Subject: Servo motor for our drive packages, shaft height 63

Hello,

We supply drive packages to builders of robots and machine tools, who fit them into their own axes. We need a synchronous servo motor with built-in position feedback, about 5,000 a year.

Ratings: 9 Nm at standstill, 5.5 Nm at 4,500 rpm, 36 Nm for short peaks, and speeds up to 6,000 rpm. Our inverter runs on 400 V mains with a 600 V link and gives 11 A continuously and 50 A peak. It reads 2,048 sine and cosine periods a turn, supplies 5 V, and takes a KTY84 temperature signal. Rotor inertia should stay under 15 kg cm². The axis must run smoothly at low speed. It is held elsewhere, so we want no brake.

Mounting is to IEC FF130: a 110 j6 spigot 3.5 mm long, and four M8 bolts on a 130 mm circle, put in from the motor side. The shaft end is 24 k6 x 50, plain, with an M8 centre thread. Pulleys pull 700 N across the middle of the shaft end and up to 200 N along it, either way. With both loads at 6,000 rpm the bearings should last 10,000 hours.

Seen from the front, the body has a 140 mm square centred on the shaft. Only the connectors may rise above it, to 115 mm over the shaft axis. Nothing may reach more than 260 mm behind the mounting face, whichever way the connectors point, mating plugs aside. The limit on mass is 11 kg.

Our cables end in M23 plugs, six-pole for power and 17-pole for signals, and must be able to leave to the left or the right. The motor works at up to 40 °C in coolant spray, to IP65, often with gearbox oil at the shaft. There is no cooling air or water. Fitters must be able to change the feedback device with the motor in place.

Regards

## Design

**What the ratings ask for**

5.5 Nm at 4,500 rpm is 5.5 x 471 rad/s, or 2.6 kW, with only the housing and the flange to carry the heat away. Three load cases matter: 9 Nm held at standstill, 36 Nm peaks, and the pulley pull at 6,000 rpm. The 600 V link gives at most 600/√2 = 424 V between lines, which caps the winding's voltage at top speed.

**How large a stator fits between four bolts**

The M8 bolts go in from the motor side, so the body needs a notch along each. On the 130 mm circle, a small 15 mm washer reaches inward to a radius of 57.5 mm. A 115 mm stack would touch it with no wall left. I take 110 mm, and notches of 7.7 mm radius, which leaves 2.3 mm of housing beside each bolt.

The bolt holes are 10 mm, as FF130 lists; 9 mm would miss it by 1 mm. Each washer keeps a seat of π/4 x (15² - 10²) = 98 mm². At 20 Nm a bolt pulls with about 20/(0.2 x 0.008) = 12.5 kN and presses its seat with 127 MPa, while A380 yields at about 160 MPa. The fitting instructions must therefore ask for 20 Nm. By friction the four bolts then hold about 4 x 12,500 x 0.1 x 0.065 = 325 Nm, far above the 36 Nm peak.

With a 70 mm bore and an 85 mm stack, 9 Nm needs a shear in the air gap of 9/(2π x 0.0347² x 0.085) = 14 kPa. That is reasonable without forced cooling.

**Short coils, ten poles**

A distributed winding for ten poles would span 36 degrees, about 27 mm at mid-slot, and its coils would cross at both ends. A coil round one 8 mm tooth spans 10 to 15 mm. The shorter ends save copper, loss and length, so I choose fifteen tooth coils.

Each has 20 turns of 1.2 mm wire, five coils in series to a phase. By estimate a phase links 0.093 Wb, so torque per ampere is 0.093 x 5 x 3/√2 = 1.0 Nm. The no-load voltage at 6,000 rpm is about 360 V, inside the 424 V. A phase has 100 turns of 0.213 m, hence 0.33 ohm cold. Standstill should take about 9.7 A hot.

Fifteen teeth and ten poles cog every 12 degrees. Five rows of magnets, each turned 2.4 degrees from the last, share out that period.

**A rotor that holds its magnets**

Fifty NdFeB arcs, 3 mm thick, are glued between nibs on the core. At 6,000 rpm each 6.3 g magnet pulls outward with 81 N. A 0.3 mm aramid band carries this at 50 x 81/(2π x 0.3 x 85) = 25 MPa and leaves a 0.7 mm running gap. Ten holes lighten the core. Inertia adds up to iron 7.4, magnets 3.3, shaft 1.2 and rings 0.5, about 12.5 kg cm² with the small pieces.

**Bearings for the pulley**

The load acts 43.5 mm ahead of the front bearing's middle, and the bearings stand 134.5 mm apart. The front one bears 700 x 178/134.5 = 926 N. A wave spring adds 130 N to the 200 N along the shaft. The equivalent load is 0.56 x 926 + 1.78 x 330 = 1,106 N.

An ordinary 6205 at 14 kN would last 5,600 h. The same size with a reinforced ball set, at 17.8 kN, gives (17,800/1,106)³ million turns, or 11,600 h. But 1.78 is the ordinary 6205's axial factor. A reinforced set's higher static rating raises it, and above 1.95 the life drops under 10,000 h. A 62 mm bearing would push its clamping screws out to a radius of about 36 mm, into the winding heads.

The front bearing locates the shaft both ways: a shoulder and circlip hold its inner ring, and a screwed retainer clamps the outer. The rear 6204 floats under the spring, since aluminium grows more than steel. An O-ring keeps its outer ring from creeping.

**Holding the stator when hot**

The housing is shrunk onto the stack with 0.1 mm on the diameter. Aluminium outgrows steel by 11 x 10⁻⁶ x 110 x 80 = 0.1 mm by about 100 °C, so the fit alone cannot be trusted. Two 4 mm pins stand in a keyway of the stack: 36 Nm at 54 mm is 670 N, or 27 MPa over both.

**Heat and insulation**

Epoxy fills the slots and both coil heads and leads their heat to the housing. The stator sheets are 0.35 mm M270-35A, because their flux alternates at 500 Hz at top speed. The rotor's flux is steady, so 0.5 mm M400-50A serves. I estimate a winding rise of 70 to 80 K at 5.5 Nm. At 9 Nm and standstill one phase can carry √2 x 9.7 = 13.7 A; its rise is still to be worked out. Slot liners and PPS insulators part copper from iron, and a separator in each slot parts the phases. Liners of plain PET would have little margin above 120 °C, which the winding can reach at 40 + 80 = 120 °C, and one that fails puts live copper on the iron. So they are an aramid-polyester laminate of class F, good for 155 °C, at a higher price.

**Connections at the rear**

Copper links lie in a moulded carrier under the resin. Its collar reaches over the rear shield's hub, so no lead can stray to the rotor. Three phase leads and an earth lead pass through a hole just behind the resin. The earth lug sits on a bare seat in the housing.

The M23 connectors swivel through 330 degrees. Their leads have spare length and run through silicone bushes. The sensor's pair plugs through the rear shield, and a plug-in harness serves the encoder.

**Keeping coolant and oil out**

O-rings seal both shields, the cover and both connector bases. A 30 x 47 x 7 fluororubber seal faces the gearbox oil and runs at 9.4 m/s on a hardened sleeve. The sleeve spares the C45 shaft from hardening. Behind a pulley no oil reaches the lip, which would wear dry, so those axes need a grease supply or another seal before release. The hub screws have a sealing coat under their heads.

**Making 5,000 a year**

The two shields and the cover are die cast in A380, with bores, spigots and joint faces machined. A cast housing would need draft: 1.5 degrees over 147 mm is 3.8 mm a side, more than the thinnest wall. So it is sawn from a 6063 extrusion and bored in one chucking. Sheets, links and terminals are stamped; insulators and carrier are moulded in PPS-GF40. Bearings, seal, encoder, magnets and connectors are bought.

**Assembly and service**

The stator is wound, shrunk into the housing and potted with its rear end up. The rotor is built up with the flange shield on it. The rear shield goes on first: a 26 mm mandrel on the shaft's tail runs in its centre hole and keeps the magnets off the teeth as the rotor enters.

The encoder sits on a 1:10 taper under one bolt, with a 0.3 mm spring plate taking its torque. Four cover screws open the way to it from behind. Such a taper can hold fast, so the encoder's hollow shaft has an M10 x 1 jacking thread round the bolt's head. With the bolt one turn loose, a screw in this thread pushes on the head and draws the encoder off.

**Check against the brief**

- Standstill torque, 5.5 Nm at 4,500 rpm and 36 Nm peak: to be tested. The currents, about 9.7 A and 45 A, are estimates inside 11 A and 50 A.
- 6,000 rpm: only the no-load voltage is shown to fit; the drop over the winding's inductance has to be added, and the motor tested under load.
- Smooth running: to be tested.
- Inertia: met, about 12.5 of 15 kg cm².
- Feedback, temperature signal and plugs: met by the bought parts, with 2,048 periods at 5 V, a KTY84, and six and 17 poles.
- Flange and shaft end: met, with small washers under socket-head bolts, tightened to 20 Nm.
- Bearing life: 10,000 h isn't shown until the axial factor is taken from the maker's static rating; the life of the grease in a hot motor is to be tested.
- Square: met, 63.3 of 70 mm from the axis over the label.
- Height: met, 103 of 115 mm above the axis.
- Depth: met, 212 mm for the body and 236.5 mm with the signal connector turned back, of 260 mm.
- Mass: met, 9.8 of 11 kg.
- Brake: none, as asked.
- Cables left or right: met, both within the swivel's range.
- IP65 and 40 °C: to be tested; behind a pulley, the shaft first needs the grease supply or the other seal.
- Feedback change in place: missed. The cover gives access and the jacking thread frees the taper, but the new encoder must be set to the rotor's field. A check of the angle at low current has to be worked out together with your inverter, since a wrong one can make the axis run away.

The weak spots are my trade-offs. Steady axial load costs much of the bearing life. The wall between the front bearing and its screw holes is 2.25 mm. The model below doesn't have the check of the encoder's angle yet, and this holds up its release. Neither connector can take a plug while it is turned toward the other, and the two can touch if both are turned toward each other.

design.py (build123d, millimetres) builds the pieces and their assembly, and ends with product, the parts list, where each made piece names the folder of its shop programs. Its other words: bodies: what moves as one, the first standing still; joins: how the copies of a body hold; joints: a tree, each at 0 in the pose drawn; holds_by: the pair that keeps a setting, or hand, or load; flexible: thin and springy; stops: copies that meet at the end of a range; cables: drawn only; order: each copy with the way it comes from, and how far; show: about six seconds of the product at work; stands: false if it is held, hung or bolted down; mounted: what a wall, door or bench holds; part_of: the larger machine; in_place: wound, tied or threaded where it sits; yearly: how many are made in a year; spec: the ratings, loads, sizes and flows of such a product; drives: what moves each axis; tools: tool points with their payload. Part 1 of 2:

FILE: design.py
"""Synchronous servo motor, shaft height 63: 9 N m, 6000 rpm, ten poles, sine encoder, IP65, no brake.

Round pieces have their z along the shaft, pointing to the rear, and y up. Depths count from the flange face.
"""
import math

from build123d import *


# ---- Frame
HALF = 63  # half the width, and the shaft's height
SIDE_FLAT, BOW_END, BOW_R, CORNER, CORNER_R = 19, (39, 61.1), 300, 55.2, 5
MOUNT_R, MOUNT_D, MOUNT_SINK = 65, 10, 12.6  # IEC 60072 FF130, for M8 bolts
SPIGOT_R, SPIGOT_H = 55, 3.5  # IEC 60072 FF130: 110 j6
TIE_SCREWS = [(62.4, 59), (60.3, 21)]  # radius and angle, in each quarter
TIE_HOLE, TIE_SINK, TIE_LENGTH, HEAD_SINK_D = 5.5, 5.8, 16, 10
NOTCH_R, NOTCH_EDGE_R = 7.7, 4  # room along the body for the mounting bolts, which take the small washers ISO 7092 (15 across)
STOCK, DRAFT, NOSE = 0.5, 1.5, 0.4  # on cast faces that are cut; on outer walls; left in turned corners
CORD, GROOVE_W, GROOVE_DEEP = 1.5, 2, 1.15  # the sealing O-rings, squeezed 23%
SHIELD_SPIGOT_H, SPIGOT_PLAY = 6, 0.015
DOWEL_D, DOWEL_L, DOWEL_TIGHT, DOWEL_FREE, DOWEL_CORE = 4, 14, 3.98, 4.2, 3.8  # ISO 2338 m6, and its holes

# ---- Flange shield
FLANGE_T = 10
RECESS_R, RECESS_Z, HUB_R, HUB_Z = 52, 6, 40.5, 1.5
HUB_SCREW_R, HUB_HOLE, HUB_SEAT_Z, HUB_SINK_D, HUB_SCREW_LENGTH = 31, 5.5, 6.5, 10.8, 25
SEAL_R, SEAL_Z, SEAL_W, SEAL_LEAD_R = 23.5, 2, 7, 25.3  # DIN 3760 30 x 47 x 7
FRONT_BEARING, FRONT_BEARING_Z = (25, 52, 15), 11
HUB_END_Z, SEAL_STOP_R, RIBS = 24, 22, 8
RETAINER_R, RETAINER_BORE_R, RETAINER_T, RETAINER_GAP = 34.7, 22.5, 7, 0.3

# ---- Housing
HOUSING_L, EXTRUDED_R, FRONT_BORE_R, STATOR_R = 147, 53, 54, 55
TIE_TAP, TIE_DRILL = 14, 17
POWER_HOLE_D, SIGNAL_HOLE_D, BUSH_WALL, POWER_BUSH_L, SIGNAL_BUSH_L = 14, 18, 1, 8, 18
LABEL, LABEL_R, LABEL_Z = (70, 30, 0.3), 2, 70
STATOR_PIN_Z, STATOR_PIN_R, STATOR_PIN_L = (46, 96), 53.5, 8  # under the label; their tips stand in the stator's keyway
REAR_DOWEL_AT, REAR_DOWEL_SEAT, REAR_DOWEL_DRILL = (61.2, 31), 6, 7.5
EARTH_AT, EARTH_Z, EARTH_TILT, EARTH_TAP, EARTH_DRILL = (58, -22), 142, 50, 7.8, 9  # the screw leans toward the open rear end
EARTH_SEAT_W, EARTH_SEAT_L, LUG_TURN = 8.5, 13, 115
LUG_T, LUG_L, EARTH_WASHER = 0.8, 11.5, (2.15, 4, 0.5)

# ---- Stator
STACK_Z, STACK, SHEET, SHEETS = 36, 85, 0.35, 240
SHEET_PITCH = STACK / SHEETS  # a sheet with its insulating coat and its glue
TEETH, BORE_R, TOOTH_W, SLOT_GAP, TIP_U, SLOT_U, SLOT_R = 15, 35, 8, 2.6, 36.3, 50.4, 0.5  # u runs out along a tooth
TOOTH_ANGLE, FIRST_TOOTH = 360 / TEETH, 84
# on the radius, in a bore 110 K6: it lasts to 100 C, and more would yield the housing's notches; the pins hold at any heat
SHRINK_FIT = 0.05
KEYWAY_W, KEYWAY_R, KEYWAY_ANGLE = 4.1, 53.3, 180 - FIRST_TOOTH  # behind the fifth tooth
LINER_T, LINER_LIP = 0.25, 2.3
SEPARATOR_T, SEPARATOR_OUT = 1.6, 3.5  # its blade; how far it stands out of the stack at each end
CAP_T, CAP_H, CAP_WALL, CAP_R = 1.5, 10.2, 1.2, 53.3
WIRE_CORE, WIRE, WIRE_PITCH = 1.2, 1.28, 1.3  # IEC 60317-13 grade 2: its copper, over its enamel, and as it is laid
# each layer's first and last place along the tooth: 20 turns. The upper layers keep back from the slot's mouth,
# so that a lane as wide as the mouth stays open between finished coils for the winding needle, which is 2.3 wide
LAYERS = [(0, 9), (9, 1), (6, 9)]
COIL_U, COIL_V = 37.3, TOOTH_W / 2 + LINER_T + WIRE_PITCH / 2  # the first turn's middle, along and across the tooth
CROSSOVER_R = 5.5  # the bends that take the wire over the rear head to the start of the third layer
CARRIER_R, CARRIER_FLOOR, CARRIER_H = 53.2, 1.5, 2.7
GUARD_BORE_R, GUARD_WALL, GUARD_H = 28.6, 2.2, 20  # the carrier's collar, round the rear shield's hub
LEAD_H = CAP_H + CARRIER_H + 0.3
RESIN_COVER, BOND_LINE = 1.2, 0.02  # over the welded wire tips; against the housing
LINK_T, LINK_W, EYE_D, EYE_HOLE, LINK_PLAY = 0.8, 2.2, 3.8, 1.4, 0.15
TERMINAL_L, TERMINAL_HOLE, LEAD_D = 5.5, 1.7, 2.4  # from the coil's eye to that of the 1.5 mm2 lead
SENSOR_D, SENSOR_L, SENSOR_R = 2.4, 12, 43.5

# ---- Rotor
SHAFT_R, SHAFT_L = 12, 50  # IEC 60072: 24 k6 x 50
SLEEVE_R, SLEEVE_BORE_R, SLEEVE_LEAD, SLEEVE_EDGE = 15, 12.49, (0.5, 1), 0.3  # the shaft's step of 30
CENTRE_MOUTH_R, CENTRE_BORE_R, CENTRE_BORE, CENTRE_TAP, CENTRE_DRILL = 6.1, 4.2, 6, 19, 25  # DIN 332 DS M8
SHOULDER_R, COLLAR_R, CORE_SEAT_R, NECK_R, TAIL_R, TAIL_Z = 16, 19, 16, 14, 9, 167
RELIEF_W, RELIEF_DEEP = 2, 0.3  # grinding reliefs; plain grooves where DIN 509 has radii
CLIP_R, CLIP_T, CLIP_GROOVE = 11.95, 1.2, 1.3  # DIN 471 25 x 1.2
BEARING_FIT, CORE_FIT = 0.005, 0.025  # on the radius
TAPER_R, TAPER_L, TAPER_SLOPE, TAPER_TAP, TAPER_DRILL = 4.625, 13, 0.05, 25, 29  # the encoder's 1:10 taper, 9.25
TAIL_CENTRE_R = 5.5  # a 60 degree seat at the taper's mouth takes the grinder's centre
POLES, CORE_R, CORE_HOLE_D, CORE_HOLE_R = 10, 30.95, 7, 23.5
CORE_SHEET = 0.5  # its flux is steady, so it may be thicker than the stator's
CORE_SHEETS = round(STACK / CORE_SHEET)
MAGNET_R, MAGNET_T, MAGNET_COVER, ROWS, BAND_T = 31, 3, 0.8, 5, 0.3  # a glue line of 0.05 under each
ROW_SKEW = 360 / math.lcm(TEETH, POLES) / ROWS  # the rows share out one cogging period of 12 degrees
NIB_H, NIB_PLAY = 0.8, 0.1  # the nibs between the magnets; degrees at each side
RING_R, RING_T, RING_EDGE = 27.5, 4, 0.4
RING_BORE_R = CORE_SEAT_R - 0.01  # tighter than the core, since brass grows more when hot

# ---- Rear shield and cover
REAR_Z, REAR_T, REAR_WEB_Z = FLANGE_T + HOUSING_L, 12, 6.5
REAR_BEARING, REAR_BEARING_Z, SPRING_GAP, SPRING_T = (20, 47, 14), 146, 3, 0.6  # 6204
CREEP_RING_Z, CREEP_RING_DEEP = 5, 1.3  # an O-ring, squeezed 13%, keeps the sliding outer ring from turning
REAR_HUB_R, REAR_HOLE_R, PLATE_RECESS_R, PLATE_RECESS = 27.6, 13, 32, 3
PILOT_R, PILOT_H, COVER_SEAL_R = 42.5, 2.5, 44
FEED_AT, FEED_D, FEED_L = (36, -66), 6, 9
COVER_Z, COVER_L, COVER_R, COVER_WALL = REAR_Z + REAR_T, 43, 45.5, 3.5
FOOT_R, FOOT_T, COVER_SCREW_R, LUG_R, LUG_H, COVER_TAP, COVER_DRILL = 48.5, 4, 51, 5, 8, 9.5, 11.5
COVER_DOWEL_ANGLE, COVER_DOWEL_DRILL = -90, 7
PAD_Y, PAD_W = 58, 30

# ---- Encoder
ENCODER_R, ENCODER_H, ENCODER_SCREW_R, ENCODER_PAD_R, ENCODER_BOLT, BOARD_T = 28, 22, 23, 3.5, 50, 1.6
ENCODER_SEAT_Z, HEADER_Y, HEADER = 194, -17, (16, 6, 5)
JACK_D, JACK_L = 10, 9  # an M10 x 1 thread round the bolt's head: a screw in it pushes on the loosened bolt and frees the taper
HOOD_H, HOOD_WALL, HOOD_LAP, HARNESS_D, HARNESS_H = 14, 1.2, 4, 4, 9.7  # the encoder's cap; heights from the board's underside
PLATE_T, PLATE_R, PLATE_BORE_R, PLATE_EAR_R, PLATE_EAR_W, PLATE_TAP, PLATE_DRILL = 0.3, 18, 8.5, 35.5, 8, 6.5, 8.5
LEAF_AT, LEAF_W, LEAF_ROOT_R, SPOKE_W = 21.3, 1.3, 0.6, 5.5
ENCODER_Z = COVER_Z + PLATE_T

# ---- Connectors, M23 x 1; their z is upright and their x runs along the barrel
POWER_Z = 143  # its lead hole lies behind the potting
SIGNAL_Z = POWER_Z + 54  # either barrel swings past the other elbow
BASE_W, BASE_T, BASE_PITCH, BASE_TAP, BASE_DRILL, BASE_SEAL_R, SWIVEL_Z = 28, 3, 22.6, 5.8, 6.8, 10, 6.5
SWIVEL, SWIVEL_PIN_R, SWIVEL_PIN_D = (-255, 75), 10.5, 1.4  # 330 degrees
ELBOW_R, ELBOW_FLAT, ELBOW_Z, ELBOW_END, BARREL_END, BARREL_BORE_R = 14.5, 12.5, 25.4, 21.3, 39.5, 9.5
SPINE_W, PANEL_DEEP, LATCH = 5.5, 1, (7, 10)
INSERT_X, INSERT_L = 23, 8
POWER_PINS = [(5.5, 60 * k + 30) for k in range(6)]
SIGNAL_PINS = [(6.8, 360 * k / 11 + 90) for k in range(11)] + [(3.2, 60 * k + 30) for k in range(6)]

UP = (Align.CENTER, Align.CENTER, Align.MIN)


def polar(radius, angle):
    return radius * math.cos(math.radians(angle)), radius * math.sin(math.radians(angle))


def spun(point, angle):
    x, y, _ = Vector(*point).rotate(Axis.Z, angle)
    return x, y


MOUNT_HOLES = [polar(MOUNT_R, 45 + 90 * k) for k in range(4)]
TIE_HOLES = [polar(r, a + 90 * k) for k in range(4) for r, a in TIE_SCREWS[::-1]]
HUB_HOLES = [polar(HUB_SCREW_R, 90 * k) for k in range(4)]
COVER_HOLES = [polar(COVER_SCREW_R, 45 + 90 * k) for k in range(4)]
BASE_HOLES = [(x * BASE_PITCH / 2, y * BASE_PITCH / 2) for x, y in ((1, 1), (-1, 1), (-1, -1), (1, -1))]
EAR_HOLES = [(PLATE_EAR_R, 0), (-PLATE_EAR_R, 0)]
ENCODER_HOLES = [(0, ENCODER_SCREW_R), (0, -ENCODER_SCREW_R)]
TOOTH_ANGLES = [FIRST_TOOTH + TOOTH_ANGLE * k for k in range(TEETH)]
COIL_START = (COIL_U, -COIL_V)
COIL_END = (COIL_U + LAYERS[-1][1] * WIRE_PITCH, COIL_V + (len(LAYERS) - 1) * WIRE_PITCH)
SENSOR_AT = polar(SENSOR_R, FIRST_TOOTH - 1.5 * TOOTH_ANGLE)  # between two coils at the star point
COVER_DOWEL_AT = polar(COVER_SCREW_R, COVER_DOWEL_ANGLE)


def shape(points, plane=Plane.XY):
    """A face through corners (x, y), or (x, y, radius) where the corner is rounded."""
    with BuildSketch(plane) as face:
        with BuildLine():
            Polyline(*[p[:2] for p in points], close=True)
        make_face()
        for x, y, radius in (p for p in points if len(p) == 3):
            fillet(face.vertices().sort_by_distance((x, y, 0))[0], radius)
    return face.sketch


def section(points):
    """A half section (radius, z) to revolve about z."""
    return shape(points, Plane.XZ)


def drilled(tap, tap_depth, core, depth, start=0, way=1):
    """Half section of a blind tapped or reamed hole, with its drill's 140 degree point."""
    steps = [(0, 0), (tap / 2, 0), (tap / 2, tap_depth), (core / 2, tap_depth), (core / 2, depth), (0, depth + core / 2 * math.tan(math.radians(20)))]
    return [(r, start + way * z) for r, z in steps]


def tapped_hole(*sizes):
    """The room of a blind tapped or reamed hole that runs down from z = 0."""
    with BuildPart() as hole:
        revolve(section(drilled(*sizes, way=-1)), Axis.Z)
    return hole.part


def plain_hole(d, depth):
    """The room of a blind hole that runs down from z = 0, with its drill's point."""
    with BuildPart() as hole:
        revolve(section([(0, 0), (d / 2, 0), (d / 2, -depth), (0, -depth - d / 2 * math.tan(math.radians(20)))]), Axis.Z)
    return hole.part


def flange_outline():
    """Four flats that bow away into the corners."""
    with BuildSketch() as outline:
        with BuildLine() as eighth:
            Line((0, HALF), (SIDE_FLAT, HALF))
            bow = RadiusArc((SIDE_FLAT, HALF), BOW_END, BOW_R)
            TangentArc(BOW_END, (CORNER, CORNER), tangent=bow % 1)
            mirror(about=Plane((0, 0, 0), z_dir=(1, -1, 0)))
            mirror(about=Plane.YZ)
            mirror(about=Plane.XZ)
        make_face()
        fillet(outline.vertices().sort_by_distance((0, 0, 0))[-4:], CORNER_R)
    return outline.sketch


def cross_outline():
    """The flange's outline with a notch along each mounting bolt."""
    flank = MOUNT_HOLES[0][0] - NOTCH_R
    with BuildSketch() as outline:
        add(flange_outline())
        with PolarLocations(0, 4):
            add(shape([(flank, flank, NOTCH_R), (70, flank), (70, 70), (flank, 70)]), mode=Mode.SUBTRACT)
        fillet([v for v in outline.vertices() if abs(min(abs(v.X), abs(v.Y)) - flank) < 0.01 and max(abs(v.X), abs(v.Y)) > 55], NOTCH_EDGE_R)
    return outline.sketch


def rim_pockets(round_ones=range(4)):
    """The cores that keep a shield's rim from freezing as a lump, under the housing's end"""
    with BuildSketch() as pockets:
        with PolarLocations(0, 4):
            SlotArc(Edge.make_three_point_arc(*[polar(58.8, a) for a in (-21.5, -5, 11.5)]), 3.8)
        with Locations(*[spun(polar(*REAR_DOWEL_AT), 90 * k) for k in round_ones]):
            Circle(3.5)
    return pockets.sketch


def shield_spigot(bore_r, z, way):
    """Outline of a shield's spigot, from its lead-in to the joint face."""
    r = bore_r - SPIGOT_PLAY
    return [(r - 0.5, z + way * SHIELD_SPIGOT_H), (r, z + way * (SHIELD_SPIGOT_H - 1)), (r, z, NOSE)]


def spigot_groove(bore_r, z, way):
    a, b = z + way * (SHIELD_SPIGOT_H - GROOVE_W) / 2, z + way * (SHIELD_SPIGOT_H + GROOVE_W) / 2
    return [(bore_r - GROOVE_DEEP, a), (bore_r + 1, a), (bore_r + 1, b), (bore_r - GROOVE_DEEP, b)]


# ================================================================ Frame

FRONT_SEAT_R = FRONT_BEARING[1] / 2
FLANGE_FRONT = [(SPIGOT_R - 0.5, -SPIGOT_H), (SPIGOT_R, -SPIGOT_H + 0.5), (SPIGOT_R, 0, NOSE)]
SEAL_SEAT = [(SEAL_LEAD_R, HUB_Z), (SEAL_R, HUB_Z + 1), (SEAL_R, SEAL_Z + SEAL_W, NOSE), (SEAL_STOP_R, SEAL_Z + SEAL_W)]
FRONT_SEAT = [(FRONT_SEAT_R + 0.3, HUB_END_Z), (FRONT_SEAT_R, HUB_END_Z - 0.6), (FRONT_SEAT_R, FRONT_BEARING_Z, NOSE), (SEAL_STOP_R, FRONT_BEARING_Z)]


def flange_casting():
    """The flange shield as it leaves the die, which parts at the back face. Its inner side is"""
    back, hub_end, spigot_end = FLANGE_T + STOCK, HUB_END_Z + STOCK, FLANGE_T + SHIELD_SPIGOT_H + STOCK
    with BuildPart() as casting:
        extrude(Pos(0, 0, back) * flange_outline(), -(back + STOCK))
        draft(casting.faces().filter_by(Axis.Z, reverse=True), Plane.XY.offset(back), -DRAFT)
        Cylinder(SPIGOT_R + 1, 60, mode=Mode.SUBTRACT)
        revolve(section([
            (20, HUB_Z), (HUB_R, HUB_Z, 1), (HUB_R + 0.5, RECESS_Z, 1), (RECESS_R - 1.2, RECESS_Z, 2), (RECESS_R + 0.1, -SPIGOT_H - STOCK),
            (SPIGOT_R + STOCK, -SPIGOT_H - STOCK), (SPIGOT_R + 0.7, -STOCK), (SPIGOT_R + 2, -STOCK), (SPIGOT_R + 2, back),
            (FRONT_BORE_R + 0.7, back), (FRONT_BORE_R + STOCK, spigot_end), (50.8, spigot_end), (50.3, FLANGE_T, 1.5),
            (37.4, FLANGE_T, 1), (36.9, HUB_Z + 4, 1.5), (30.9, HUB_Z + 4, 1.5), (30, hub_end), (20, hub_end)]), Axis.Z)
        with Locations(*[(x, y, HUB_Z + 3) for x, y in HUB_HOLES]):
            Cone(7, 5, hub_end - HUB_Z - 3, align=UP)
        with BuildSketch(Plane.XY.offset(HUB_Z + 3)):
            with PolarLocations(34, RIBS // 2, 45):
                Rectangle(10, 4.6)
        extrude(amount=FLANGE_T - HUB_Z - 3, taper=3)
        with BuildSketch(Plane.XY.offset(FLANGE_T - 1)):
            with PolarLocations(40.5, RIBS):
                Rectangle(24, 3.4)
        extrude(amount=6, taper=3)
        revolve(section([
            (0, 0), (SEAL_R - 0.35, 0), (SEAL_R - 0.75, SEAL_Z + SEAL_W - STOCK), (SEAL_STOP_R - 0.5, SEAL_Z + SEAL_W - STOCK), (SEAL_STOP_R - 0.6, back),
            (SEAL_STOP_R - 0.5, FRONT_BEARING_Z + STOCK), (FRONT_SEAT_R - 0.95, FRONT_BEARING_Z + STOCK), (FRONT_SEAT_R - 0.3, hub_end), (0, hub_end)]), Axis.Z, mode=Mode.SUBTRACT)
        extrude(Pos(0, 0, back) * rim_pockets(), 3 - back, taper=3.5, mode=Mode.SUBTRACT)
        with Locations(*[(*polar(70, 45 + 90 * k + side), back - 7) for k in range(4) for side in (-8.5, 8.5)]):
            Cone(1.8, 2.3, 7, align=UP, mode=Mode.SUBTRACT)
        with BuildSketch(Plane.XY.offset(back)):
            with PolarLocations(0, 4, 45):
                SlotArc(Edge.make_three_point_arc(polar(59, -8), polar(56.2, 0), polar(59, 8)), 2.4)
        extrude(amount=-7, taper=3, mode=Mode.SUBTRACT)
        with Locations(*[(x, y, -STOCK) for x, y in MOUNT_HOLES]):
            Cone(MOUNT_D / 2 - 0.25, MOUNT_D / 2 - 0.85, back + STOCK, align=UP, mode=Mode.SUBTRACT)
        with Locations(*[(x, y, -STOCK) for x, y in TIE_HOLES]):
            Cone(HEAD_SINK_D / 2 - 0.7, HEAD_SINK_D / 2 - 1.15, TIE_SINK, align=UP, mode=Mode.SUBTRACT)
        with Locations(*[(x, y, HUB_Z) for x, y in HUB_HOLES]):
            Cone(HEAD_SINK_D / 2 - 0.3, HEAD_SINK_D / 2 - 0.75, HUB_SEAT_Z - HUB_Z - STOCK, align=UP, mode=Mode.SUBTRACT)
        with Locations(*[(x, y, hub_end - 14) for x, y in HUB_HOLES]):
            Cone(1.7, 2.35, 14, align=UP, mode=Mode.SUBTRACT)
    return casting.part


def make_flange_shield():
    with BuildPart() as shield:
        add(flange_casting())
        revolve(section([(45, -6), (45, -SPIGOT_H), *FLANGE_FRONT, (85, 0), (85, -6)]), Axis.Z, mode=Mode.SUBTRACT)
        revolve(section([(45, 20), (45, FLANGE_T + SHIELD_SPIGOT_H), *shield_spigot(FRONT_BORE_R, FLANGE_T, 1), (85, FLANGE_T), (85, 20)]), Axis.Z, mode=Mode.SUBTRACT)
        revolve(section(spigot_groove(FRONT_BORE_R, FLANGE_T, 1)), Axis.Z, mode=Mode.SUBTRACT)
        revolve(section([(0, 0), (SEAL_LEAD_R, 0), *SEAL_SEAT, *FRONT_SEAT[::-1], (40, HUB_END_Z), (40, 30), (0, 30)]), Axis.Z, mode=Mode.SUBTRACT)
        with Locations(*[Location((x, y, 0), (180, 0, 0)) for x, y in MOUNT_HOLES]):
            CounterSinkHole(MOUNT_D / 2, MOUNT_SINK / 2, counter_sink_angle=90)
        with Locations(*[Location((x, y, 0), (180, 0, 0)) for x, y in TIE_HOLES]):
            CounterBoreHole(TIE_HOLE / 2, HEAD_SINK_D / 2, TIE_SINK)
        with Locations(*[Location((x, y, HUB_Z), (180, 0, 0)) for x, y in HUB_HOLES]):
            CounterBoreHole(HUB_HOLE / 2, HEAD_SINK_D / 2, HUB_SEAT_Z - HUB_Z)
            CounterSinkHole(HUB_HOLE / 2, HUB_SINK_D / 2, counter_sink_angle=90)
    return shield.part


RETAINER_Z = HUB_END_Z + RETAINER_GAP
RETAINER_DEEP = FRONT_BEARING_Z + FRONT_BEARING[2] - RETAINER_Z
RETAINER_INSIDE = [(FRONT_SEAT_R + 0.35, 0), (FRONT_SEAT_R + 0.05, 0.3), (FRONT_SEAT_R + 0.05, RETAINER_DEEP, NOSE), (RETAINER_BORE_R + 0.3, RETAINER_DEEP), (RETAINER_BORE_R, RETAINER_DEEP + 0.3), (RETAINER_BORE_R, RETAINER_T)]
RETAINER_HOLES = [spun(p, 45) for p in HUB_HOLES]
RETAINER_OUTSIDE = [(RETAINER_R - 0.3, 0), (RETAINER_R, 0.3), (RETAINER_R, RETAINER_T)]


def make_bearing_retainer():
    """Its recess takes the outer ring, which the hub screws clamp with 16 kN at 4 N m; it stands off the hub, so that a narrow bearing is clamped too"""
    with BuildPart() as retainer:
        revolve(section([*RETAINER_INSIDE, *RETAINER_OUTSIDE[::-1]]), Axis.Z)
        with Locations(*RETAINER_HOLES):
            Hole(2.5)
    return retainer.part


HOUSING_BORE = [(STATOR_R + 0.5, HOUSING_L), (STATOR_R, HOUSING_L - 1.2), (STATOR_R, STACK_Z - FLANGE_T, NOSE / 2), (FRONT_BORE_R, STACK_Z - FLANGE_T), (FRONT_BORE_R, 1.2), (FRONT_BORE_R + 0.5, 0)]


def connector_seat(y, z):
    return Plane((0, y, z), x_dir=(1, 0, 0), z_dir=(0, 1, 0))


def earth_seat(z):
    """The earth lug's seat in the bore's wall, with the screw along its z."""
    return Rot(0, 0, EARTH_AT[1]) * Pos(EARTH_AT[0], 0, z) * Rot(0, -EARTH_TILT, 0)


def make_housing():
    """A length of cross-shaped extrusion; the stator stops on the step in its bore"""
    with BuildPart() as housing:
        extrude(cross_outline(), HOUSING_L)
        revolve(section([(0, HOUSING_L), *HOUSING_BORE, (0, 0)]), Axis.Z, mode=Mode.SUBTRACT)
        with Locations(*[Location((x, y, 0), (180, 0, 0)) for x, y in TIE_HOLES], *[(x, y, HOUSING_L) for x, y in TIE_HOLES]):
            add(tapped_hole(5, TIE_TAP, 4.2, TIE_DRILL), mode=Mode.SUBTRACT)
        with Locations((*polar(*REAR_DOWEL_AT), HOUSING_L)):
            add(tapped_hole(DOWEL_TIGHT, REAR_DOWEL_SEAT, DOWEL_CORE, REAR_DOWEL_DRILL), mode=Mode.SUBTRACT)
        with Locations(*[Location((-HALF, 0, z - FLANGE_T), (0, -90, 0)) for z in STATOR_PIN_Z]):
            Hole(DOWEL_TIGHT / 2, 12)
        with Locations(connector_seat(HALF, POWER_Z - FLANGE_T)):
            Hole(POWER_HOLE_D / 2, 15)
            with Locations(*BASE_HOLES):
                add(tapped_hole(3, BASE_TAP, 2.5, BASE_DRILL), mode=Mode.SUBTRACT)
        with BuildSketch(earth_seat(EARTH_Z - FLANGE_T)):  # milled, and kept bare of paint
            with Locations(polar(EARTH_SEAT_L / 2, LUG_TURN)):
                SlotCenterToCenter(EARTH_SEAT_L, EARTH_SEAT_W, rotation=LUG_TURN)
        extrude(amount=12, mode=Mode.SUBTRACT)
        with Locations(earth_seat(EARTH_Z - FLANGE_T)):
            add(tapped_hole(4, EARTH_TAP, 3.3, EARTH_DRILL), mode=Mode.SUBTRACT)
    return housing.part


def make_rating_label():
    with BuildPart() as label:
        with BuildSketch():
            RectangleRounded(*LABEL[:2], LABEL_R)
        extrude(amount=LABEL[2])
    return label.part


REAR_SEAT_R, REAR_HUB_Z = REAR_BEARING[1] / 2 + 0.01, REAR_BEARING_Z - REAR_Z
REAR_FLOOR_Z = REAR_HUB_Z + REAR_BEARING[2] + SPRING_GAP
REAR_SEAT = [(REAR_SEAT_R + 0.5, REAR_HUB_Z), (REAR_SEAT_R, REAR_HUB_Z + 1), (REAR_SEAT_R, REAR_FLOOR_Z, NOSE), (REAR_HOLE_R, REAR_FLOOR_Z)]
CREEP_GROOVE = (REAR_BEARING[1] / 2 + CREEP_RING_DEEP, REAR_HUB_Z + CREEP_RING_Z - GROOVE_W / 2, REAR_HUB_Z + CREEP_RING_Z + GROOVE_W / 2)  # root, from, to
REAR_DOWEL_ROOM = DOWEL_L - REAR_DOWEL_SEAT + 0.5
COVER_PILOT = [(PILOT_R - 0.55, REAR_T + PILOT_H), (PILOT_R - 0.05, REAR_T + PILOT_H - 0.5), (PILOT_R - 0.05, REAR_T, NOSE)]


def rear_casting():
    """The rear shield as it leaves the die, which parts at the joint face"""
    back, recess, hub, spigot = REAR_T + STOCK, REAR_T - PLATE_RECESS, REAR_HUB_Z - STOCK, -SHIELD_SPIGOT_H - STOCK
    with BuildPart() as casting:
        extrude(Pos(0, 0, -STOCK) * cross_outline(), back + STOCK)
        draft(casting.faces().filter_by(Axis.Z, reverse=True), Plane.XY.offset(-STOCK), DRAFT)
        Cylinder(STATOR_R + 1, 60, mode=Mode.SUBTRACT)
        revolve(section([
            (10, hub), (REAR_HUB_R, hub), (REAR_HUB_R + 0.8, REAR_WEB_Z, 1.5), (51.3, REAR_WEB_Z, 1.5), (52, spigot), (STATOR_R + STOCK, spigot), (STATOR_R + 0.7, -STOCK),
            (STATOR_R + 1.5, -STOCK), (STATOR_R + 1.5, back), (PILOT_R + 0.7, back), (PILOT_R + STOCK, back + PILOT_H), (PILOT_R - 2.2, back + PILOT_H),
            (PILOT_R - 2.5, REAR_T, 0.5), (PLATE_RECESS_R, REAR_T), (PLATE_RECESS_R - 0.5, recess, 1), (10, recess)]), Axis.Z)
        with Locations(*[(x, y, -SHIELD_SPIGOT_H + 2) for x, y in COVER_HOLES]):
            Cone(3.4, 4, REAR_WEB_Z + SHIELD_SPIGOT_H - 1, align=UP)
        with Locations(*[(x, y, 1) for x, y in (*EAR_HOLES, COVER_DOWEL_AT)]):
            Cone(3.2, 3.6, REAR_WEB_Z, align=UP)
        with BuildSketch(Plane.XY.offset(REAR_WEB_Z + 1)):
            with PolarLocations(38, 4, 45):
                Rectangle(26, 3.6)
        extrude(amount=-8, taper=3)
        revolve(section([
            (0, hub), (REAR_SEAT_R - 0.3, hub), (REAR_SEAT_R - 1, REAR_FLOOR_Z - STOCK), (REAR_HOLE_R - 0.6, REAR_FLOOR_Z - STOCK),
            (REAR_HOLE_R - 0.3, recess), (0, recess)]), Axis.Z, mode=Mode.SUBTRACT)
        extrude(Pos(0, 0, -STOCK) * rim_pockets((1, 2, 3)), REAR_T - 3, taper=3.5, mode=Mode.SUBTRACT)
        with Locations((*polar(*REAR_DOWEL_AT), -STOCK)):
            Cone(DOWEL_FREE / 2 - 0.25, DOWEL_FREE / 2 - 0.75, REAR_T - 3.5, align=UP, mode=Mode.SUBTRACT)
        with Locations((*polar(58.2, 36), -STOCK)):
            Cone(1.9, 1.4, REAR_T - 3, align=UP, mode=Mode.SUBTRACT)
        with Locations(*[(x, y, back - TIE_SINK) for x, y in TIE_HOLES]):
            Cone(HEAD_SINK_D / 2 - 1.15, HEAD_SINK_D / 2 - 0.7, TIE_SINK, align=UP, mode=Mode.SUBTRACT)
    return casting.part


def make_rear_shield():
    with BuildPart() as shield:
        add(rear_casting())
        revolve(section([(45, -9), (45, -SHIELD_SPIGOT_H), *shield_spigot(STATOR_R, 0, -1), (85, 0), (85, -9)]), Axis.Z, mode=Mode.SUBTRACT)
        revolve(section(spigot_groove(STATOR_R, 0, -1)), Axis.Z, mode=Mode.SUBTRACT)
        revolve(section([(0, -15), (30, -15), (30, REAR_HUB_Z), *REAR_SEAT, (REAR_HOLE_R, REAR_T), (0, REAR_T)]), Axis.Z, mode=Mode.SUBTRACT)
        with Locations((0, 0, CREEP_GROOVE[1])):
            Cylinder(CREEP_GROOVE[0], GROOVE_W, align=UP, mode=Mode.SUBTRACT)
        revolve(section([(38, 18), (38, REAR_T + PILOT_H), *COVER_PILOT, (85, REAR_T), (85, 18)]), Axis.Z, mode=Mode.SUBTRACT)
        with BuildSketch(Plane.XY.offset(REAR_T)):
            Circle(COVER_SEAL_R + GROOVE_W)
            Circle(COVER_SEAL_R, mode=Mode.SUBTRACT)
        extrude(amount=-GROOVE_DEEP, mode=Mode.SUBTRACT)
        with Locations((0, 0, REAR_T)):
            with Locations(*TIE_HOLES):
                CounterBoreHole(TIE_HOLE / 2, HEAD_SINK_D / 2, TIE_SINK)
            with Locations(*COVER_HOLES):
                add(tapped_hole(4, COVER_TAP, 3.3, COVER_DRILL), mode=Mode.SUBTRACT)
            with Locations(*EAR_HOLES):
                add(tapped_hole(3, PLATE_TAP, 2.5, PLATE_DRILL), mode=Mode.SUBTRACT)
            with Locations(polar(*FEED_AT)):
                Hole(FEED_D / 2, REAR_T)
            with Locations(COVER_DOWEL_AT):
                add(plain_hole(DOWEL_FREE, COVER_DOWEL_DRILL), mode=Mode.SUBTRACT)
        with Locations(Location((*polar(*REAR_DOWEL_AT), 0), (180, 0, 0))):
            add(plain_hole(DOWEL_FREE, REAR_DOWEL_ROOM), mode=Mode.SUBTRACT)
    return shield.part


COVER_MOUTH = [(PILOT_R + 0.5, 0), (PILOT_R, 0.5), (PILOT_R, PILOT_H + 0.7, NOSE), (PILOT_R - 1.5, PILOT_H + 0.7)]
PAD_Z, PAD_END, COVER_LEAN = SIGNAL_Z - COVER_Z, COVER_L, COVER_L * math.tan(math.radians(DRAFT))


def lead_core():
    """The side core that opens the way for the harness."""
    with BuildPart() as pin:
        with Locations(connector_seat(COVER_R - 8, PAD_Z)):
            Cone(SIGNAL_HOLE_D / 2 - 1.2, SIGNAL_HOLE_D / 2 - 0.3, PAD_Y + 2 - COVER_R + 8, align=UP)
    return pin.part


def cover_room():
    inner = COVER_R - COVER_WALL
    with BuildPart() as room:
        revolve(section([(0, -STOCK), (inner, -STOCK), (inner - COVER_LEAN, COVER_L - COVER_WALL, 4), (0, COVER_L - COVER_WALL)]), Axis.Z)
    return room.part


def cover_casting():
    """A cup over the encoder, with a nose for the signal connector; the die parts at its foot"""
    with BuildPart() as casting:
        revolve(section([(0, -STOCK), (FOOT_R, -STOCK), (FOOT_R - 0.2, FOOT_T, 1), (COVER_R, FOOT_T, 1), (COVER_R - COVER_LEAN, COVER_L, 7), (0, COVER_L)]), Axis.Z)
        with BuildSketch(Plane.XY.offset(-STOCK)):
            with Locations(*[Rot(0, 0, a) * Pos(COVER_SCREW_R - LUG_R, 0) for a in (*range(45, 360, 90), COVER_DOWEL_ANGLE)]):
                SlotOverall(4 * LUG_R, 2 * LUG_R)
        extrude(amount=LUG_H + STOCK, taper=DRAFT)
        with BuildSketch(Plane.XY.offset(-STOCK)):
            with Locations((0, PAD_Y + 1.3)):
                RectangleRounded(PAD_W, 30, 2, align=(Align.CENTER, Align.MAX))
        extrude(amount=PAD_END + STOCK, taper=DRAFT)
        with BuildSketch(Plane.XY.offset(-STOCK)):
            with Locations((0, (FOOT_R + PAD_Y) / 2 - 1)):
                RectangleRounded(PAD_W - 6, 8, 2)
        extrude(amount=PAD_Z - 13.5, taper=4, mode=Mode.SUBTRACT)
        with Locations((10, 48.3, -STOCK), (-10, 48.3, -STOCK)):
            Cone(2.4, 1.5, PAD_Z - 7.5, align=UP, mode=Mode.SUBTRACT)
        with Locations((9.5, 47.3, PAD_END - 6), (-9.5, 47.3, PAD_END - 6)):
            Cone(1.7, 2.2, 6, align=UP, mode=Mode.SUBTRACT)
        with Locations((*COVER_DOWEL_AT, 1.5)):
            Cone(DOWEL_CORE / 2 - 0.7, DOWEL_CORE / 2 - 0.3, LUG_H - 1.5, align=UP, mode=Mode.SUBTRACT)
        add(cover_room(), mode=Mode.SUBTRACT)
        add(lead_core(), mode=Mode.SUBTRACT)
    return casting.part


def make_rear_cover():
    with BuildPart() as cover:
        add(cover_casting())
        revolve(section([(0, -2), (85, -2), (85, 0), *COVER_MOUTH, (0, COVER_MOUTH[-1][1])]), Axis.Z, mode=Mode.SUBTRACT)
        with Locations(*COVER_HOLES):
            Hole(2.25, LUG_H + 1)
        with Locations(COVER_DOWEL_AT):
            Hole(DOWEL_TIGHT / 2, LUG_H + 1)
        with Locations(connector_seat(PAD_Y, PAD_Z)):
            Box(PAD_W + 4, 2 * COVER_L, 3, align=UP, mode=Mode.SUBTRACT)
            Hole(SIGNAL_HOLE_D / 2, PAD_Y - COVER_R + 7)
            with Locations(*BASE_HOLES):
                add(tapped_hole(3, BASE_TAP, 2.5, BASE_DRILL), mode=Mode.SUBTRACT)
    return cover.part


# ================================================================ Stator

def slot_corners(inner_r=BORE_R - 1):
    """A five-sided slot about the x axis, open between the tooth tips."""
    lip, root = (spun((u, -TOOTH_W / 2), TOOTH_ANGLE / 2) for u in (TIP_U, SLOT_U))
    mouth = (lip[0] + (lip[1] - SLOT_GAP / 2) * math.tan(math.radians(TOOTH_ANGLE / 2)), SLOT_GAP / 2)
    half = [(inner_r, SLOT_GAP / 2), mouth, (*lip, SLOT_R), (*root, SLOT_R)]
    return [*[(p[0], -p[1], *p[2:]) for p in half], (SLOT_U / math.cos(math.radians(TOOTH_ANGLE / 2)), 0, SLOT_R), *half[::-1]]


def toothed_ring(outer_r, bore_r):
    with BuildSketch() as ring:
        Circle(outer_r)
        Circle(bore_r, mode=Mode.SUBTRACT)
        with PolarLocations(0, TEETH, TOOTH_ANGLE / 2):
            add(shape(slot_corners()), mode=Mode.SUBTRACT)
    return ring.sketch


def keyway_corners():
    return [spun(p, KEYWAY_ANGLE) for p in ((KEYWAY_R, -KEYWAY_W / 2), (STATOR_R + 0.5, -KEYWAY_W / 2), (STATOR_R + 0.5, KEYWAY_W / 2), (KEYWAY_R, KEYWAY_W / 2))]


def make_stator_lamination():
    """The keyway lines up the sheets, and runs onto the housing's pins. Electrical steel to EN 10106, insulated on both faces."""
    with BuildPart() as sheet:
        with BuildSketch():
            add(toothed_ring(STATOR_R + SHRINK_FIT, BORE_R))
            add(shape([(*p, 0.3) for p in keyway_corners()]), mode=Mode.SUBTRACT)
        extrude(amount=SHEET)
    return sheet.part


def liner_corners(inset):
    """One face of the liner, from lip to lip."""
    side = TOOTH_W / 2
    half = [spun((u, -v), TOOTH_ANGLE / 2) for u, v in ((TIP_U + inset, side + LINER_LIP), (TIP_U + inset, side + inset), (SLOT_U - inset, side + inset))]
    corners = [*[(x, -y) for x, y in half], ((SLOT_U - inset) / math.cos(math.radians(TOOTH_ANGLE / 2)), 0), *half[::-1]]
    return [corners[0], *[(*p, SLOT_R - inset) for p in corners[1:-1]], corners[-1]]


def make_slot_liner():
    """Folded to the slot; it stands out into both insulators."""
    with BuildPart() as liner:
        extrude(shape(liner_corners(0) + liner_corners(LINER_T)[::-1]), STACK + 2 * CAP_T, dir=(0, 0, 1))
    return liner.part


def separator_corners():
    """A tongue in the slot's mouth, shoulders on the liner's lips, and a blade out to the slot's floor."""
    half = [(35.5, 1.15), (37.1, 1.15), (37.1, 2.1), (37.9, 2.1), (38.4, SEPARATOR_T / 2), (51.1, SEPARATOR_T / 2)]
    return [*[(x, -y) for x, y in half], *half[::-1]]


def make_slot_separator():
    """Pushed into the needle's lane after winding: it parts the two phases in the slot, and is its wedge."""
    with BuildPart() as separator:
        extrude(shape(separator_corners()), STACK + 2 * SEPARATOR_OUT, dir=(0, 0, 1))
    return separator.part


CAP_FLANGES = [(TIP_U - CAP_WALL / 2, 11), (SLOT_U + CAP_WALL / 2 + 0.1, 16)]  # place along the tooth, width


def arch(u, radius, centre_z, foot_z):
    """A round-topped outline across a tooth."""
    with BuildSketch(Plane.YZ.offset(u)) as outline:
        with BuildLine():
            RadiusArc((-radius, centre_z), (radius, centre_z), radius)
            Polyline((radius, centre_z), (radius, foot_z), (-radius, foot_z), (-radius, centre_z))
        make_face()
    return outline.sketch


def make_end_insulator():
    """A plate like the lamination, with a cored saddle and two flanges on each tooth."""
    crown = CAP_T + COIL_V - WIRE / 2 - TOOTH_W / 2
    with BuildPart() as bobbin:
        extrude(arch(TIP_U - 0.5, TOOTH_W / 2, crown, 1), SLOT_U - TIP_U + 1)
        with BuildSketch(Plane.XY.offset(1)):
            for u, width in CAP_FLANGES:
                with Locations((u, 0)):
                    Rectangle(CAP_WALL, width)
        extrude(amount=CAP_H - 1, taper=1)
    with BuildPart() as insulator:
        extrude(toothed_ring(CAP_R, BORE_R), CAP_T)
        with PolarLocations(0, TEETH):
            add(bobbin.part)
        with PolarLocations((TIP_U + SLOT_U) / 2, TEETH):
            Wedge(SLOT_U - TIP_U - 1.6, 3.6, TOOTH_W - 3.2, 0.1, 0.8, SLOT_U - TIP_U - 1.7, TOOTH_W - 4, rotation=(90, 0, 0), align=(Align.CENTER, Align.MIN, Align.CENTER), mode=Mode.SUBTRACT)
    return insulator.part


def coil_turns():
    """Each turn: where it starts along the tooth, where it ends, and its distance across."""
    place = lambda k: COIL_U + k * WIRE_PITCH
    return [(place(k), place(k + step), COIL_V + layer * WIRE_PITCH) for layer, (a, b) in enumerate(LAYERS) for step in [1 if b > a else -1] for k in range(a, b, step)]


def rear_head(end, start):
    """The wire's way over the rear head, from one turn's end (u, v) to the next one's start: its rise, its bends' radius, and the straight between them."""
    span = math.dist(end, start)
    return (0, span / 2, 0) if math.isclose(end[0], start[0]) else (-start[1] - CROSSOVER_R, CROSSOVER_R, span - 2 * CROSSOVER_R)


def rear_heads():
    return [((end_u, v), (u, -next_v)) for (_, end_u, v), (u, _, next_v) in zip(coil_turns(), coil_turns()[1:])]


def wire_at(u, v, z):
    return Face(Wire.make_circle(WIRE / 2, Plane.XY.shift_origin((u, v, 0)).offset(z)))


def head_runs(end, start, z):
    rise, radius, straight = rear_head(end, start)
    across = (Vector(*start) - Vector(*end)).normalized()
    bend = lambda at, way, angle: Solid.revolve(wire_at(*at, z + rise), angle, Axis(Vector(*at, z + rise) + across * way * radius, Vector(0, 0, way).cross(across)))
    if not straight:
        return [bend(end, 1, 180)]
    top = Plane(Vector(*end, z + rise + radius) + across * radius, z_dir=across)
    return [*[Solid.extrude(wire_at(*p, z), (0, 0, rise)) for p in (end, start)], bend(end, 1, 90), bend(start, -1, 90), Solid.extrude(Face(Wire.make_circle(WIRE / 2, top)), across * straight)]


def make_tooth_coil():
    """Each turn steps on by one wire along its return run. z = 0 is the stack's front."""
    front, rear, tip = -CAP_T, STACK + CAP_T, STACK + LEAD_H
    runs = [Solid.extrude(wire_at(*lead, rear), (0, 0, tip - rear)) for lead in (COIL_START, COIL_END)]
    for u, end_u, v in coil_turns():
        runs.append(Solid.extrude(wire_at(u, -v, rear), (0, 0, front - rear)))
        runs.append(Solid.revolve(wire_at(u, -v, front), 180, Axis((0, 0, front), (1, 0, 0))))
        runs.append(Solid.extrude(wire_at(u, v, front), (end_u - u, 0, rear - front)))
    for end, start in rear_heads():
        runs += head_runs(end, start, rear)
    with BuildPart() as coil:
        add(runs[0].fuse(*runs[1:], glue=True))
    return coil.part


def link_points():
    """From the end of one coil to the start of the next in its phase, three teeth on."""
    end, start = Vector(*COIL_END), Vector(*spun(COIL_START, 3 * TOOTH_ANGLE))
    middle = (end.normalized() + start.normalized()).normalized() * (end.length + start.length) / 2
    return [tuple(p)[:2] for p in (end, middle, start)]


def star_points():
    return [spun(COIL_END, k * TOOTH_ANGLE) for k in range(3)]


def strap(points, eyes, play=0):
    """A curved strip through three points, with eyes."""
    with BuildSketch() as outline:
        with BuildLine(mode=Mode.PRIVATE) as middle:
            ThreePointArc(*points)
        SlotArc(middle.edges()[0], LINK_W + 2 * play)
        with Locations(*eyes):
            Circle(EYE_D / 2 + play)
    return outline.sketch


def make_coil_link():
    with BuildPart() as link:
        extrude(strap(link_points(), link_points()[::2]), LINK_T, dir=(0, 0, 1))
        with Locations(*link_points()[::2]):
            Hole(EYE_HOLE / 2)
    return link.part


def make_star_link():
    with BuildPart() as link:
        extrude(strap(star_points(), star_points()), LINK_T, dir=(0, 0, 1))
        with Locations(*star_points()):
            Hole(EYE_HOLE / 2)
    return link.part


def make_phase_terminal():
    """An eye for the coil's start, and one into which the phase lead is welded beforehand. It lies flat, under the resin."""
    with BuildPart() as terminal:
        with BuildSketch():
            with Locations((TERMINAL_L / 2, 0)):
                SlotCenterToCenter(TERMINAL_L, EYE_D)
        extrude(amount=LINK_T)
        Hole(EYE_HOLE / 2)
        with Locations((TERMINAL_L, 0)):
            Hole(TERMINAL_HOLE / 2)
    return terminal.part


LINK_PLACES = [Rot(0, 0, a) for a in TOOTH_ANGLES[:-3]]
STAR_PLACE = Rot(0, 0, TOOTH_ANGLES[-3])
TERMINAL_PLACES = [Rot(0, 0, a) * Pos(*COIL_START) * Rot(0, 0, -118) for a in TOOTH_ANGLES[:3]]
LEADS = [spun(p, a) for a in TOOTH_ANGLES for p in (COIL_START, COIL_END)]
GUARD_R, GUARD_LEAN = GUARD_BORE_R + GUARD_WALL, 0.35


def make_link_carrier():
    """The connection ring: a groove for each link, a hole for each coil lead. Its collar dams the resin, and reaches
    over the rear shield's hub with a gap of 1.2, so that no lead can get from the wiring space to the rotor."""
    with BuildPart() as carrier:
        revolve(section([(GUARD_BORE_R, 0), (CARRIER_R, 0), (CARRIER_R, CARRIER_H), (GUARD_R, CARRIER_H, 0.6), (GUARD_R - GUARD_LEAN, GUARD_H),
                         (GUARD_BORE_R + GUARD_LEAN + 0.6, GUARD_H), (GUARD_BORE_R + GUARD_LEAN, GUARD_H - 1)]), Axis.Z)
        with Locations(*LEADS):
            Hole(EYE_HOLE / 2)
        with Locations(SENSOR_AT):
            Hole(SENSOR_D / 2 + 0.1)
        with BuildSketch(Plane.XY.offset(CARRIER_FLOOR)):
            with Locations(*LINK_PLACES):
                add(strap(link_points(), link_points()[::2], LINK_PLAY))
            with Locations(STAR_PLACE):
                add(strap(star_points(), star_points(), LINK_PLAY))
            with Locations(*[place * Pos(TERMINAL_L / 2, 0) for place in TERMINAL_PLACES]):
                SlotCenterToCenter(TERMINAL_L, EYE_D + 2 * LINK_PLAY)
        extrude(amount=CARRIER_H, dir=(0, 0, 1), mode=Mode.SUBTRACT)
    return carrier.part

def make_potting(bore_r, wired):
    """Poured under vacuum round a mandrel, with the rear end up, to just below the lead hole. It leads the coil heads' heat to
    the housing, and buries every bare link and terminal. z = 0 is the stack's face.
    It fills the slots, the keyway and the links' grooves too, which isn't drawn"""
    outer_r, lid, top = bore_r - BOND_LINE, CAP_H + CARRIER_H, LEAD_H + RESIN_COVER
    third_u = COIL_U + (LAYERS[-1][0] - 0.5) * WIRE_PITCH
    with BuildPart() as head:
        for u, v in ((TIP_U, COIL_END[1] - WIRE_PITCH), (third_u, COIL_END[1])):
            extrude(arch(u, v + WIRE / 2 + BOND_LINE, CAP_T, 0), SLOT_U + 0.1 - u)
        for u, width in CAP_FLANGES:
            with Locations((u, 0, 0)):
                Box(CAP_WALL + 0.02, width, CAP_H, align=UP)
        if wired:
            end, start = max(rear_heads(), key=lambda ends: rear_head(*ends)[0])
            across, room = Vector(*start) - Vector(*end), WIRE_PITCH / 2 + 0.1
            crown, bend = COIL_END[1] + room, CROSSOVER_R + room
            crossover = [(-room, -CAP_T), (across.length + room, -CAP_T), (across.length + room, crown, bend), (-room, crown, bend)]
            extrude(shape(crossover, Plane((*end, CAP_T), x_dir=across, z_dir=across.cross(Vector(0, 0, 1)))), room, both=True)
    with BuildPart() as resin:
        revolve(section([(TIP_U + 0.4, CAP_T), (outer_r, CAP_T), (outer_r, CAP_H), (TIP_U + 0.4, CAP_H)]), Axis.Z)
        with PolarLocations(0, TEETH, FIRST_TOOTH):
            add(head.part, mode=Mode.SUBTRACT)
        with BuildSketch():
            with PolarLocations(0, TEETH, FIRST_TOOTH + TOOTH_ANGLE / 2):
                add(shape(separator_corners()))
        extrude(amount=SEPARATOR_OUT, dir=(0, 0, 1), mode=Mode.SUBTRACT)
        if wired:
            revolve(section([(CARRIER_R + BOND_LINE, CAP_H), (outer_r, CAP_H), (outer_r, top), (GUARD_R, top), (GUARD_R, lid + 0.6), (GUARD_R + 0.6, lid), (CARRIER_R + BOND_LINE, lid)]), Axis.Z)
            with Locations(*LEADS):
                Cylinder(EYE_HOLE / 2, LEAD_H, align=UP, mode=Mode.SUBTRACT)
            with Locations(*[place * Pos(TERMINAL_L, 0, lid) for place in TERMINAL_PLACES]):
                Cylinder(LEAD_D / 2, top - lid, align=UP, mode=Mode.SUBTRACT)
            with Locations(SENSOR_AT):
                Hole(SENSOR_D / 2)
    return resin.part


def make_temperature_sensor():
    with BuildPart() as sensor:
        Cylinder(SENSOR_D / 2, SENSOR_L, align=UP)
        fillet(sensor.edges().sort_by(Axis.Z)[0], 0.8)
    return sensor.part


# ================================================================ Rotor

FRONT_SHOULDER_Z, CORE_SHOULDER_Z, CORE_END_Z = FRONT_BEARING_Z + FRONT_BEARING[2], STACK_Z - RING_T, STACK_Z + STACK + RING_T + 1
REAR_SEAT_END_Z = REAR_BEARING_Z + REAR_BEARING[2] + 1
# the ground seats: radius, from, to. The shaft end is k6, the bearing seats are k5
SEATS = [(SHAFT_R + BEARING_FIT, -SHAFT_L, 0), (FRONT_BEARING[0] / 2 + BEARING_FIT, 0, FRONT_SHOULDER_Z), (CORE_SEAT_R + CORE_FIT, CORE_SHOULDER_Z, CORE_END_Z), (REAR_BEARING[0] / 2 + BEARING_FIT, REAR_BEARING_Z, REAR_SEAT_END_Z)]
# grooves: root radius, from, to
SHAFT_GROOVES = [(SHAFT_R - RELIEF_DEEP, -RELIEF_W, 0), (CLIP_R, FRONT_BEARING_Z - CLIP_GROOVE, FRONT_BEARING_Z), (FRONT_BEARING[0] / 2 - RELIEF_DEEP, FRONT_SHOULDER_Z - RELIEF_W, FRONT_SHOULDER_Z),
                 (CORE_SEAT_R - RELIEF_DEEP, CORE_SHOULDER_Z, CORE_SHOULDER_Z + RELIEF_W), (REAR_BEARING[0] / 2 - RELIEF_DEEP, REAR_BEARING_Z, REAR_BEARING_Z + RELIEF_W)]
CENTRE_CONE = (CENTRE_MOUTH_R - CENTRE_BORE_R) / math.tan(math.radians(30))
TAPER_END_R, TAIL_CENTRE = TAPER_R - TAPER_L * TAPER_SLOPE, TAIL_CENTRE_R / math.tan(math.radians(30))


def shaft_outline(grind=0):
    """The shaft from its front to its rear, with that much stock on the seats."""
    end, step, core, rear = (r + grind for r, _, _ in SEATS)
    front = [(end - 1 - grind, -SHAFT_L), (end, 1 + grind - SHAFT_L), (end, 0), (step, 1), (step, FRONT_SHOULDER_Z),
             (SHOULDER_R, FRONT_SHOULDER_Z), (COLLAR_R, FRONT_SHOULDER_Z + COLLAR_R - SHOULDER_R)]
    back = [(COLLAR_R, CORE_SHOULDER_Z), (core, CORE_SHOULDER_Z), (core, CORE_END_Z - 1 - 2 * grind), (core - 0.5 - grind, CORE_END_Z), (NECK_R, CORE_END_Z, NOSE),
            (NECK_R, REAR_BEARING_Z - 0.5), (NECK_R - 0.5, REAR_BEARING_Z), (rear, REAR_BEARING_Z), (rear, REAR_SEAT_END_Z - 2 * grind), (TAIL_R, REAR_SEAT_END_Z + 2),
            (TAIL_R, TAIL_Z - 0.5), (TAIL_R - 0.5, TAIL_Z)]
    return front, back


def make_shaft():
    front, back = shaft_outline()
    with BuildPart() as shaft:
        revolve(section([(0, -SHAFT_L), *front, *back, (0, TAIL_Z)]), Axis.Z)
        for root, a, b in SHAFT_GROOVES:
            revolve(section([(root, a), (COLLAR_R + 1, a), (COLLAR_R + 1, b), (root, b)]), Axis.Z, mode=Mode.SUBTRACT)
        revolve(section(drilled(8, CENTRE_TAP, 6.8, CENTRE_DRILL, -SHAFT_L)), Axis.Z, mode=Mode.SUBTRACT)
        revolve(section([(0, -SHAFT_L), (CENTRE_MOUTH_R, -SHAFT_L), (CENTRE_BORE_R, CENTRE_CONE - SHAFT_L), (CENTRE_BORE_R, CENTRE_BORE - SHAFT_L), (0, CENTRE_BORE + 1.5 - SHAFT_L)]), Axis.Z, mode=Mode.SUBTRACT)
        revolve(section(drilled(5, TAPER_TAP, 4.2, TAPER_DRILL, TAIL_Z, -1)), Axis.Z, mode=Mode.SUBTRACT)
        revolve(section([(0, TAIL_Z), (TAPER_R, TAIL_Z), (TAPER_END_R, TAIL_Z - TAPER_L, NOSE / 2), (0, TAIL_Z - TAPER_L)]), Axis.Z, mode=Mode.SUBTRACT)
        revolve(section([(0, TAIL_Z), (TAIL_CENTRE_R, TAIL_Z), (0, TAIL_Z - TAIL_CENTRE)]), Axis.Z, mode=Mode.SUBTRACT)
    return shaft.part


SLEEVE_L = FRONT_BEARING_Z - CLIP_T


def make_seal_sleeve():
    """The hard track of the seal's lip. It is pressed on as far as the circlip, and its face is the shaft's shoulder."""
    with BuildPart() as sleeve:
        revolve(section([(SLEEVE_BORE_R + SLEEVE_EDGE, 0), (SLEEVE_R - SLEEVE_LEAD[0], 0), (SLEEVE_R, SLEEVE_LEAD[1]), (SLEEVE_R, SLEEVE_L - SLEEVE_EDGE), (SLEEVE_R - SLEEVE_EDGE, SLEEVE_L),
                         (SLEEVE_BORE_R + SLEEVE_EDGE, SLEEVE_L), (SLEEVE_BORE_R, SLEEVE_L - SLEEVE_EDGE), (SLEEVE_BORE_R, SLEEVE_EDGE)]), Axis.Z)
    return sleeve.part


CORE_HOLES = [polar(CORE_HOLE_R, 360 * k / POLES) for k in range(POLES)]


def make_rotor_lamination():
    """Nibs place the magnets; the holes lower the inertia and take the press's pilots."""
    nib = 180 * (1 - MAGNET_COVER) / POLES - NIB_PLAY
    with BuildPart() as sheet:
        with BuildSketch():
            Circle(CORE_R)
            with PolarLocations(0, POLES, 180 / POLES):
                add(shape([polar(CORE_R - 1, -nib), (*polar(CORE_R + NIB_H, -nib), 0.3), (*polar(CORE_R + NIB_H, nib), 0.3), polar(CORE_R - 1, nib)]))
            Circle(CORE_SEAT_R, mode=Mode.SUBTRACT)
            with Locations(*CORE_HOLES):
                Circle(CORE_HOLE_D / 2, mode=Mode.SUBTRACT)
        extrude(amount=CORE_SHEET)
    return sheet.part


def ring(inner_r, outer_r, height, edge=0):
    with BuildPart() as plain:
        Cylinder(outer_r, height, align=UP)
        Hole(inner_r)
        if edge:
            chamfer(plain.edges().filter_by(GeomType.CIRCLE), edge)
    return plain.part


def make_balance_ring():
    """Holds the stack together; metal is drilled from it when the rotor is balanced"""
    return ring(RING_BORE_R, RING_R, RING_T, RING_EDGE)


def make_magnet():
    with BuildPart() as magnet:
        face = Plane.XZ.rotated((0, 0, -180 * MAGNET_COVER / POLES))
        length = STACK / ROWS - 0.1
        revolve(shape([(MAGNET_R, 0), (MAGNET_R + MAGNET_T, 0), (MAGNET_R + MAGNET_T, length), (MAGNET_R, length)], face), Axis.Z, 360 * MAGNET_COVER / POLES)
    return magnet.part


def make_rotor_band():
    return ring(MAGNET_R + MAGNET_T, MAGNET_R + MAGNET_T + BAND_T, STACK)


# ================================================================ Bought parts

def bearing_sizes(bore, outside, width):
    """Pitch radius, ball radius, and the two rings' land radii."""
    pitch, ball = (bore + outside) / 4, (outside - bore) * 0.14
    return pitch, ball, pitch - 0.6 * ball, pitch + 0.6 * ball


def make_inner_ring(bore, outside, width, balls):
    """Its balls are drawn fast to it, without their cage"""
    pitch, ball, land, _ = bearing_sizes(bore, outside, width)
    with BuildPart() as inner:
        revolve(section([(bore / 2, 0, 0.6), (land, 0), (land, width), (bore / 2, width, 0.6)]), Axis.Z)
        with Locations((0, 0, width / 2)):
            with PolarLocations(pitch, balls):
                Sphere(ball, rotation=(0, 0, 180))
    return inner.part


def make_outer_ring(bore, outside, width):
    """With its two seals."""
    pitch, ball, inner_land, land = bearing_sizes(bore, outside, width)
    lip = inner_land + 0.05
    with BuildPart() as outer:
        revolve(section([(outside / 2, 0, 0.6), (land, 0), (land, 0.4), (lip, 0.4), (lip, 1.2), (land, 1.2),
                         (land, width - 1.2), (lip, width - 1.2), (lip, width - 0.4), (land, width - 0.4), (land, width), (outside / 2, width, 0.6)]), Axis.Z)
        with Locations((0, 0, width / 2)):
            Torus(pitch, ball + 0.04, mode=Mode.SUBTRACT)
    return outer.part


def make_circlip():
    with BuildPart() as clip:
        with BuildSketch():
            with Locations((0, -0.7)):
                Circle(CLIP_R + 2.3)
            with Locations((-3, CLIP_R + 1.8), (3, CLIP_R + 1.8)):
                Circle(2.3)
                Circle(1, mode=Mode.SUBTRACT)
            Circle(CLIP_R, mode=Mode.SUBTRACT)
            with Locations((0, CLIP_R)):
                Rectangle(1.6, 12, mode=Mode.SUBTRACT)
        extrude(amount=CLIP_T)
    return clip.part


def make_wave_spring():
    """Three waves, drawn 0.2 into each seat; 5 high when free, it presses with 130 N."""
    middle = (SPRING_GAP - SPRING_T) / 2
    wave = lambda r: Edge.make_spline([Vector(*polar(r, a), middle + (middle + 0.2) * math.cos(math.radians(3 * a))) for a in range(0, 360, 15)], periodic=True)
    with BuildPart() as spring:
        extrude(Face.make_surface_from_curves(wave(19.8), wave(23)), SPRING_T, dir=(0, 0, 1))
    return spring.part
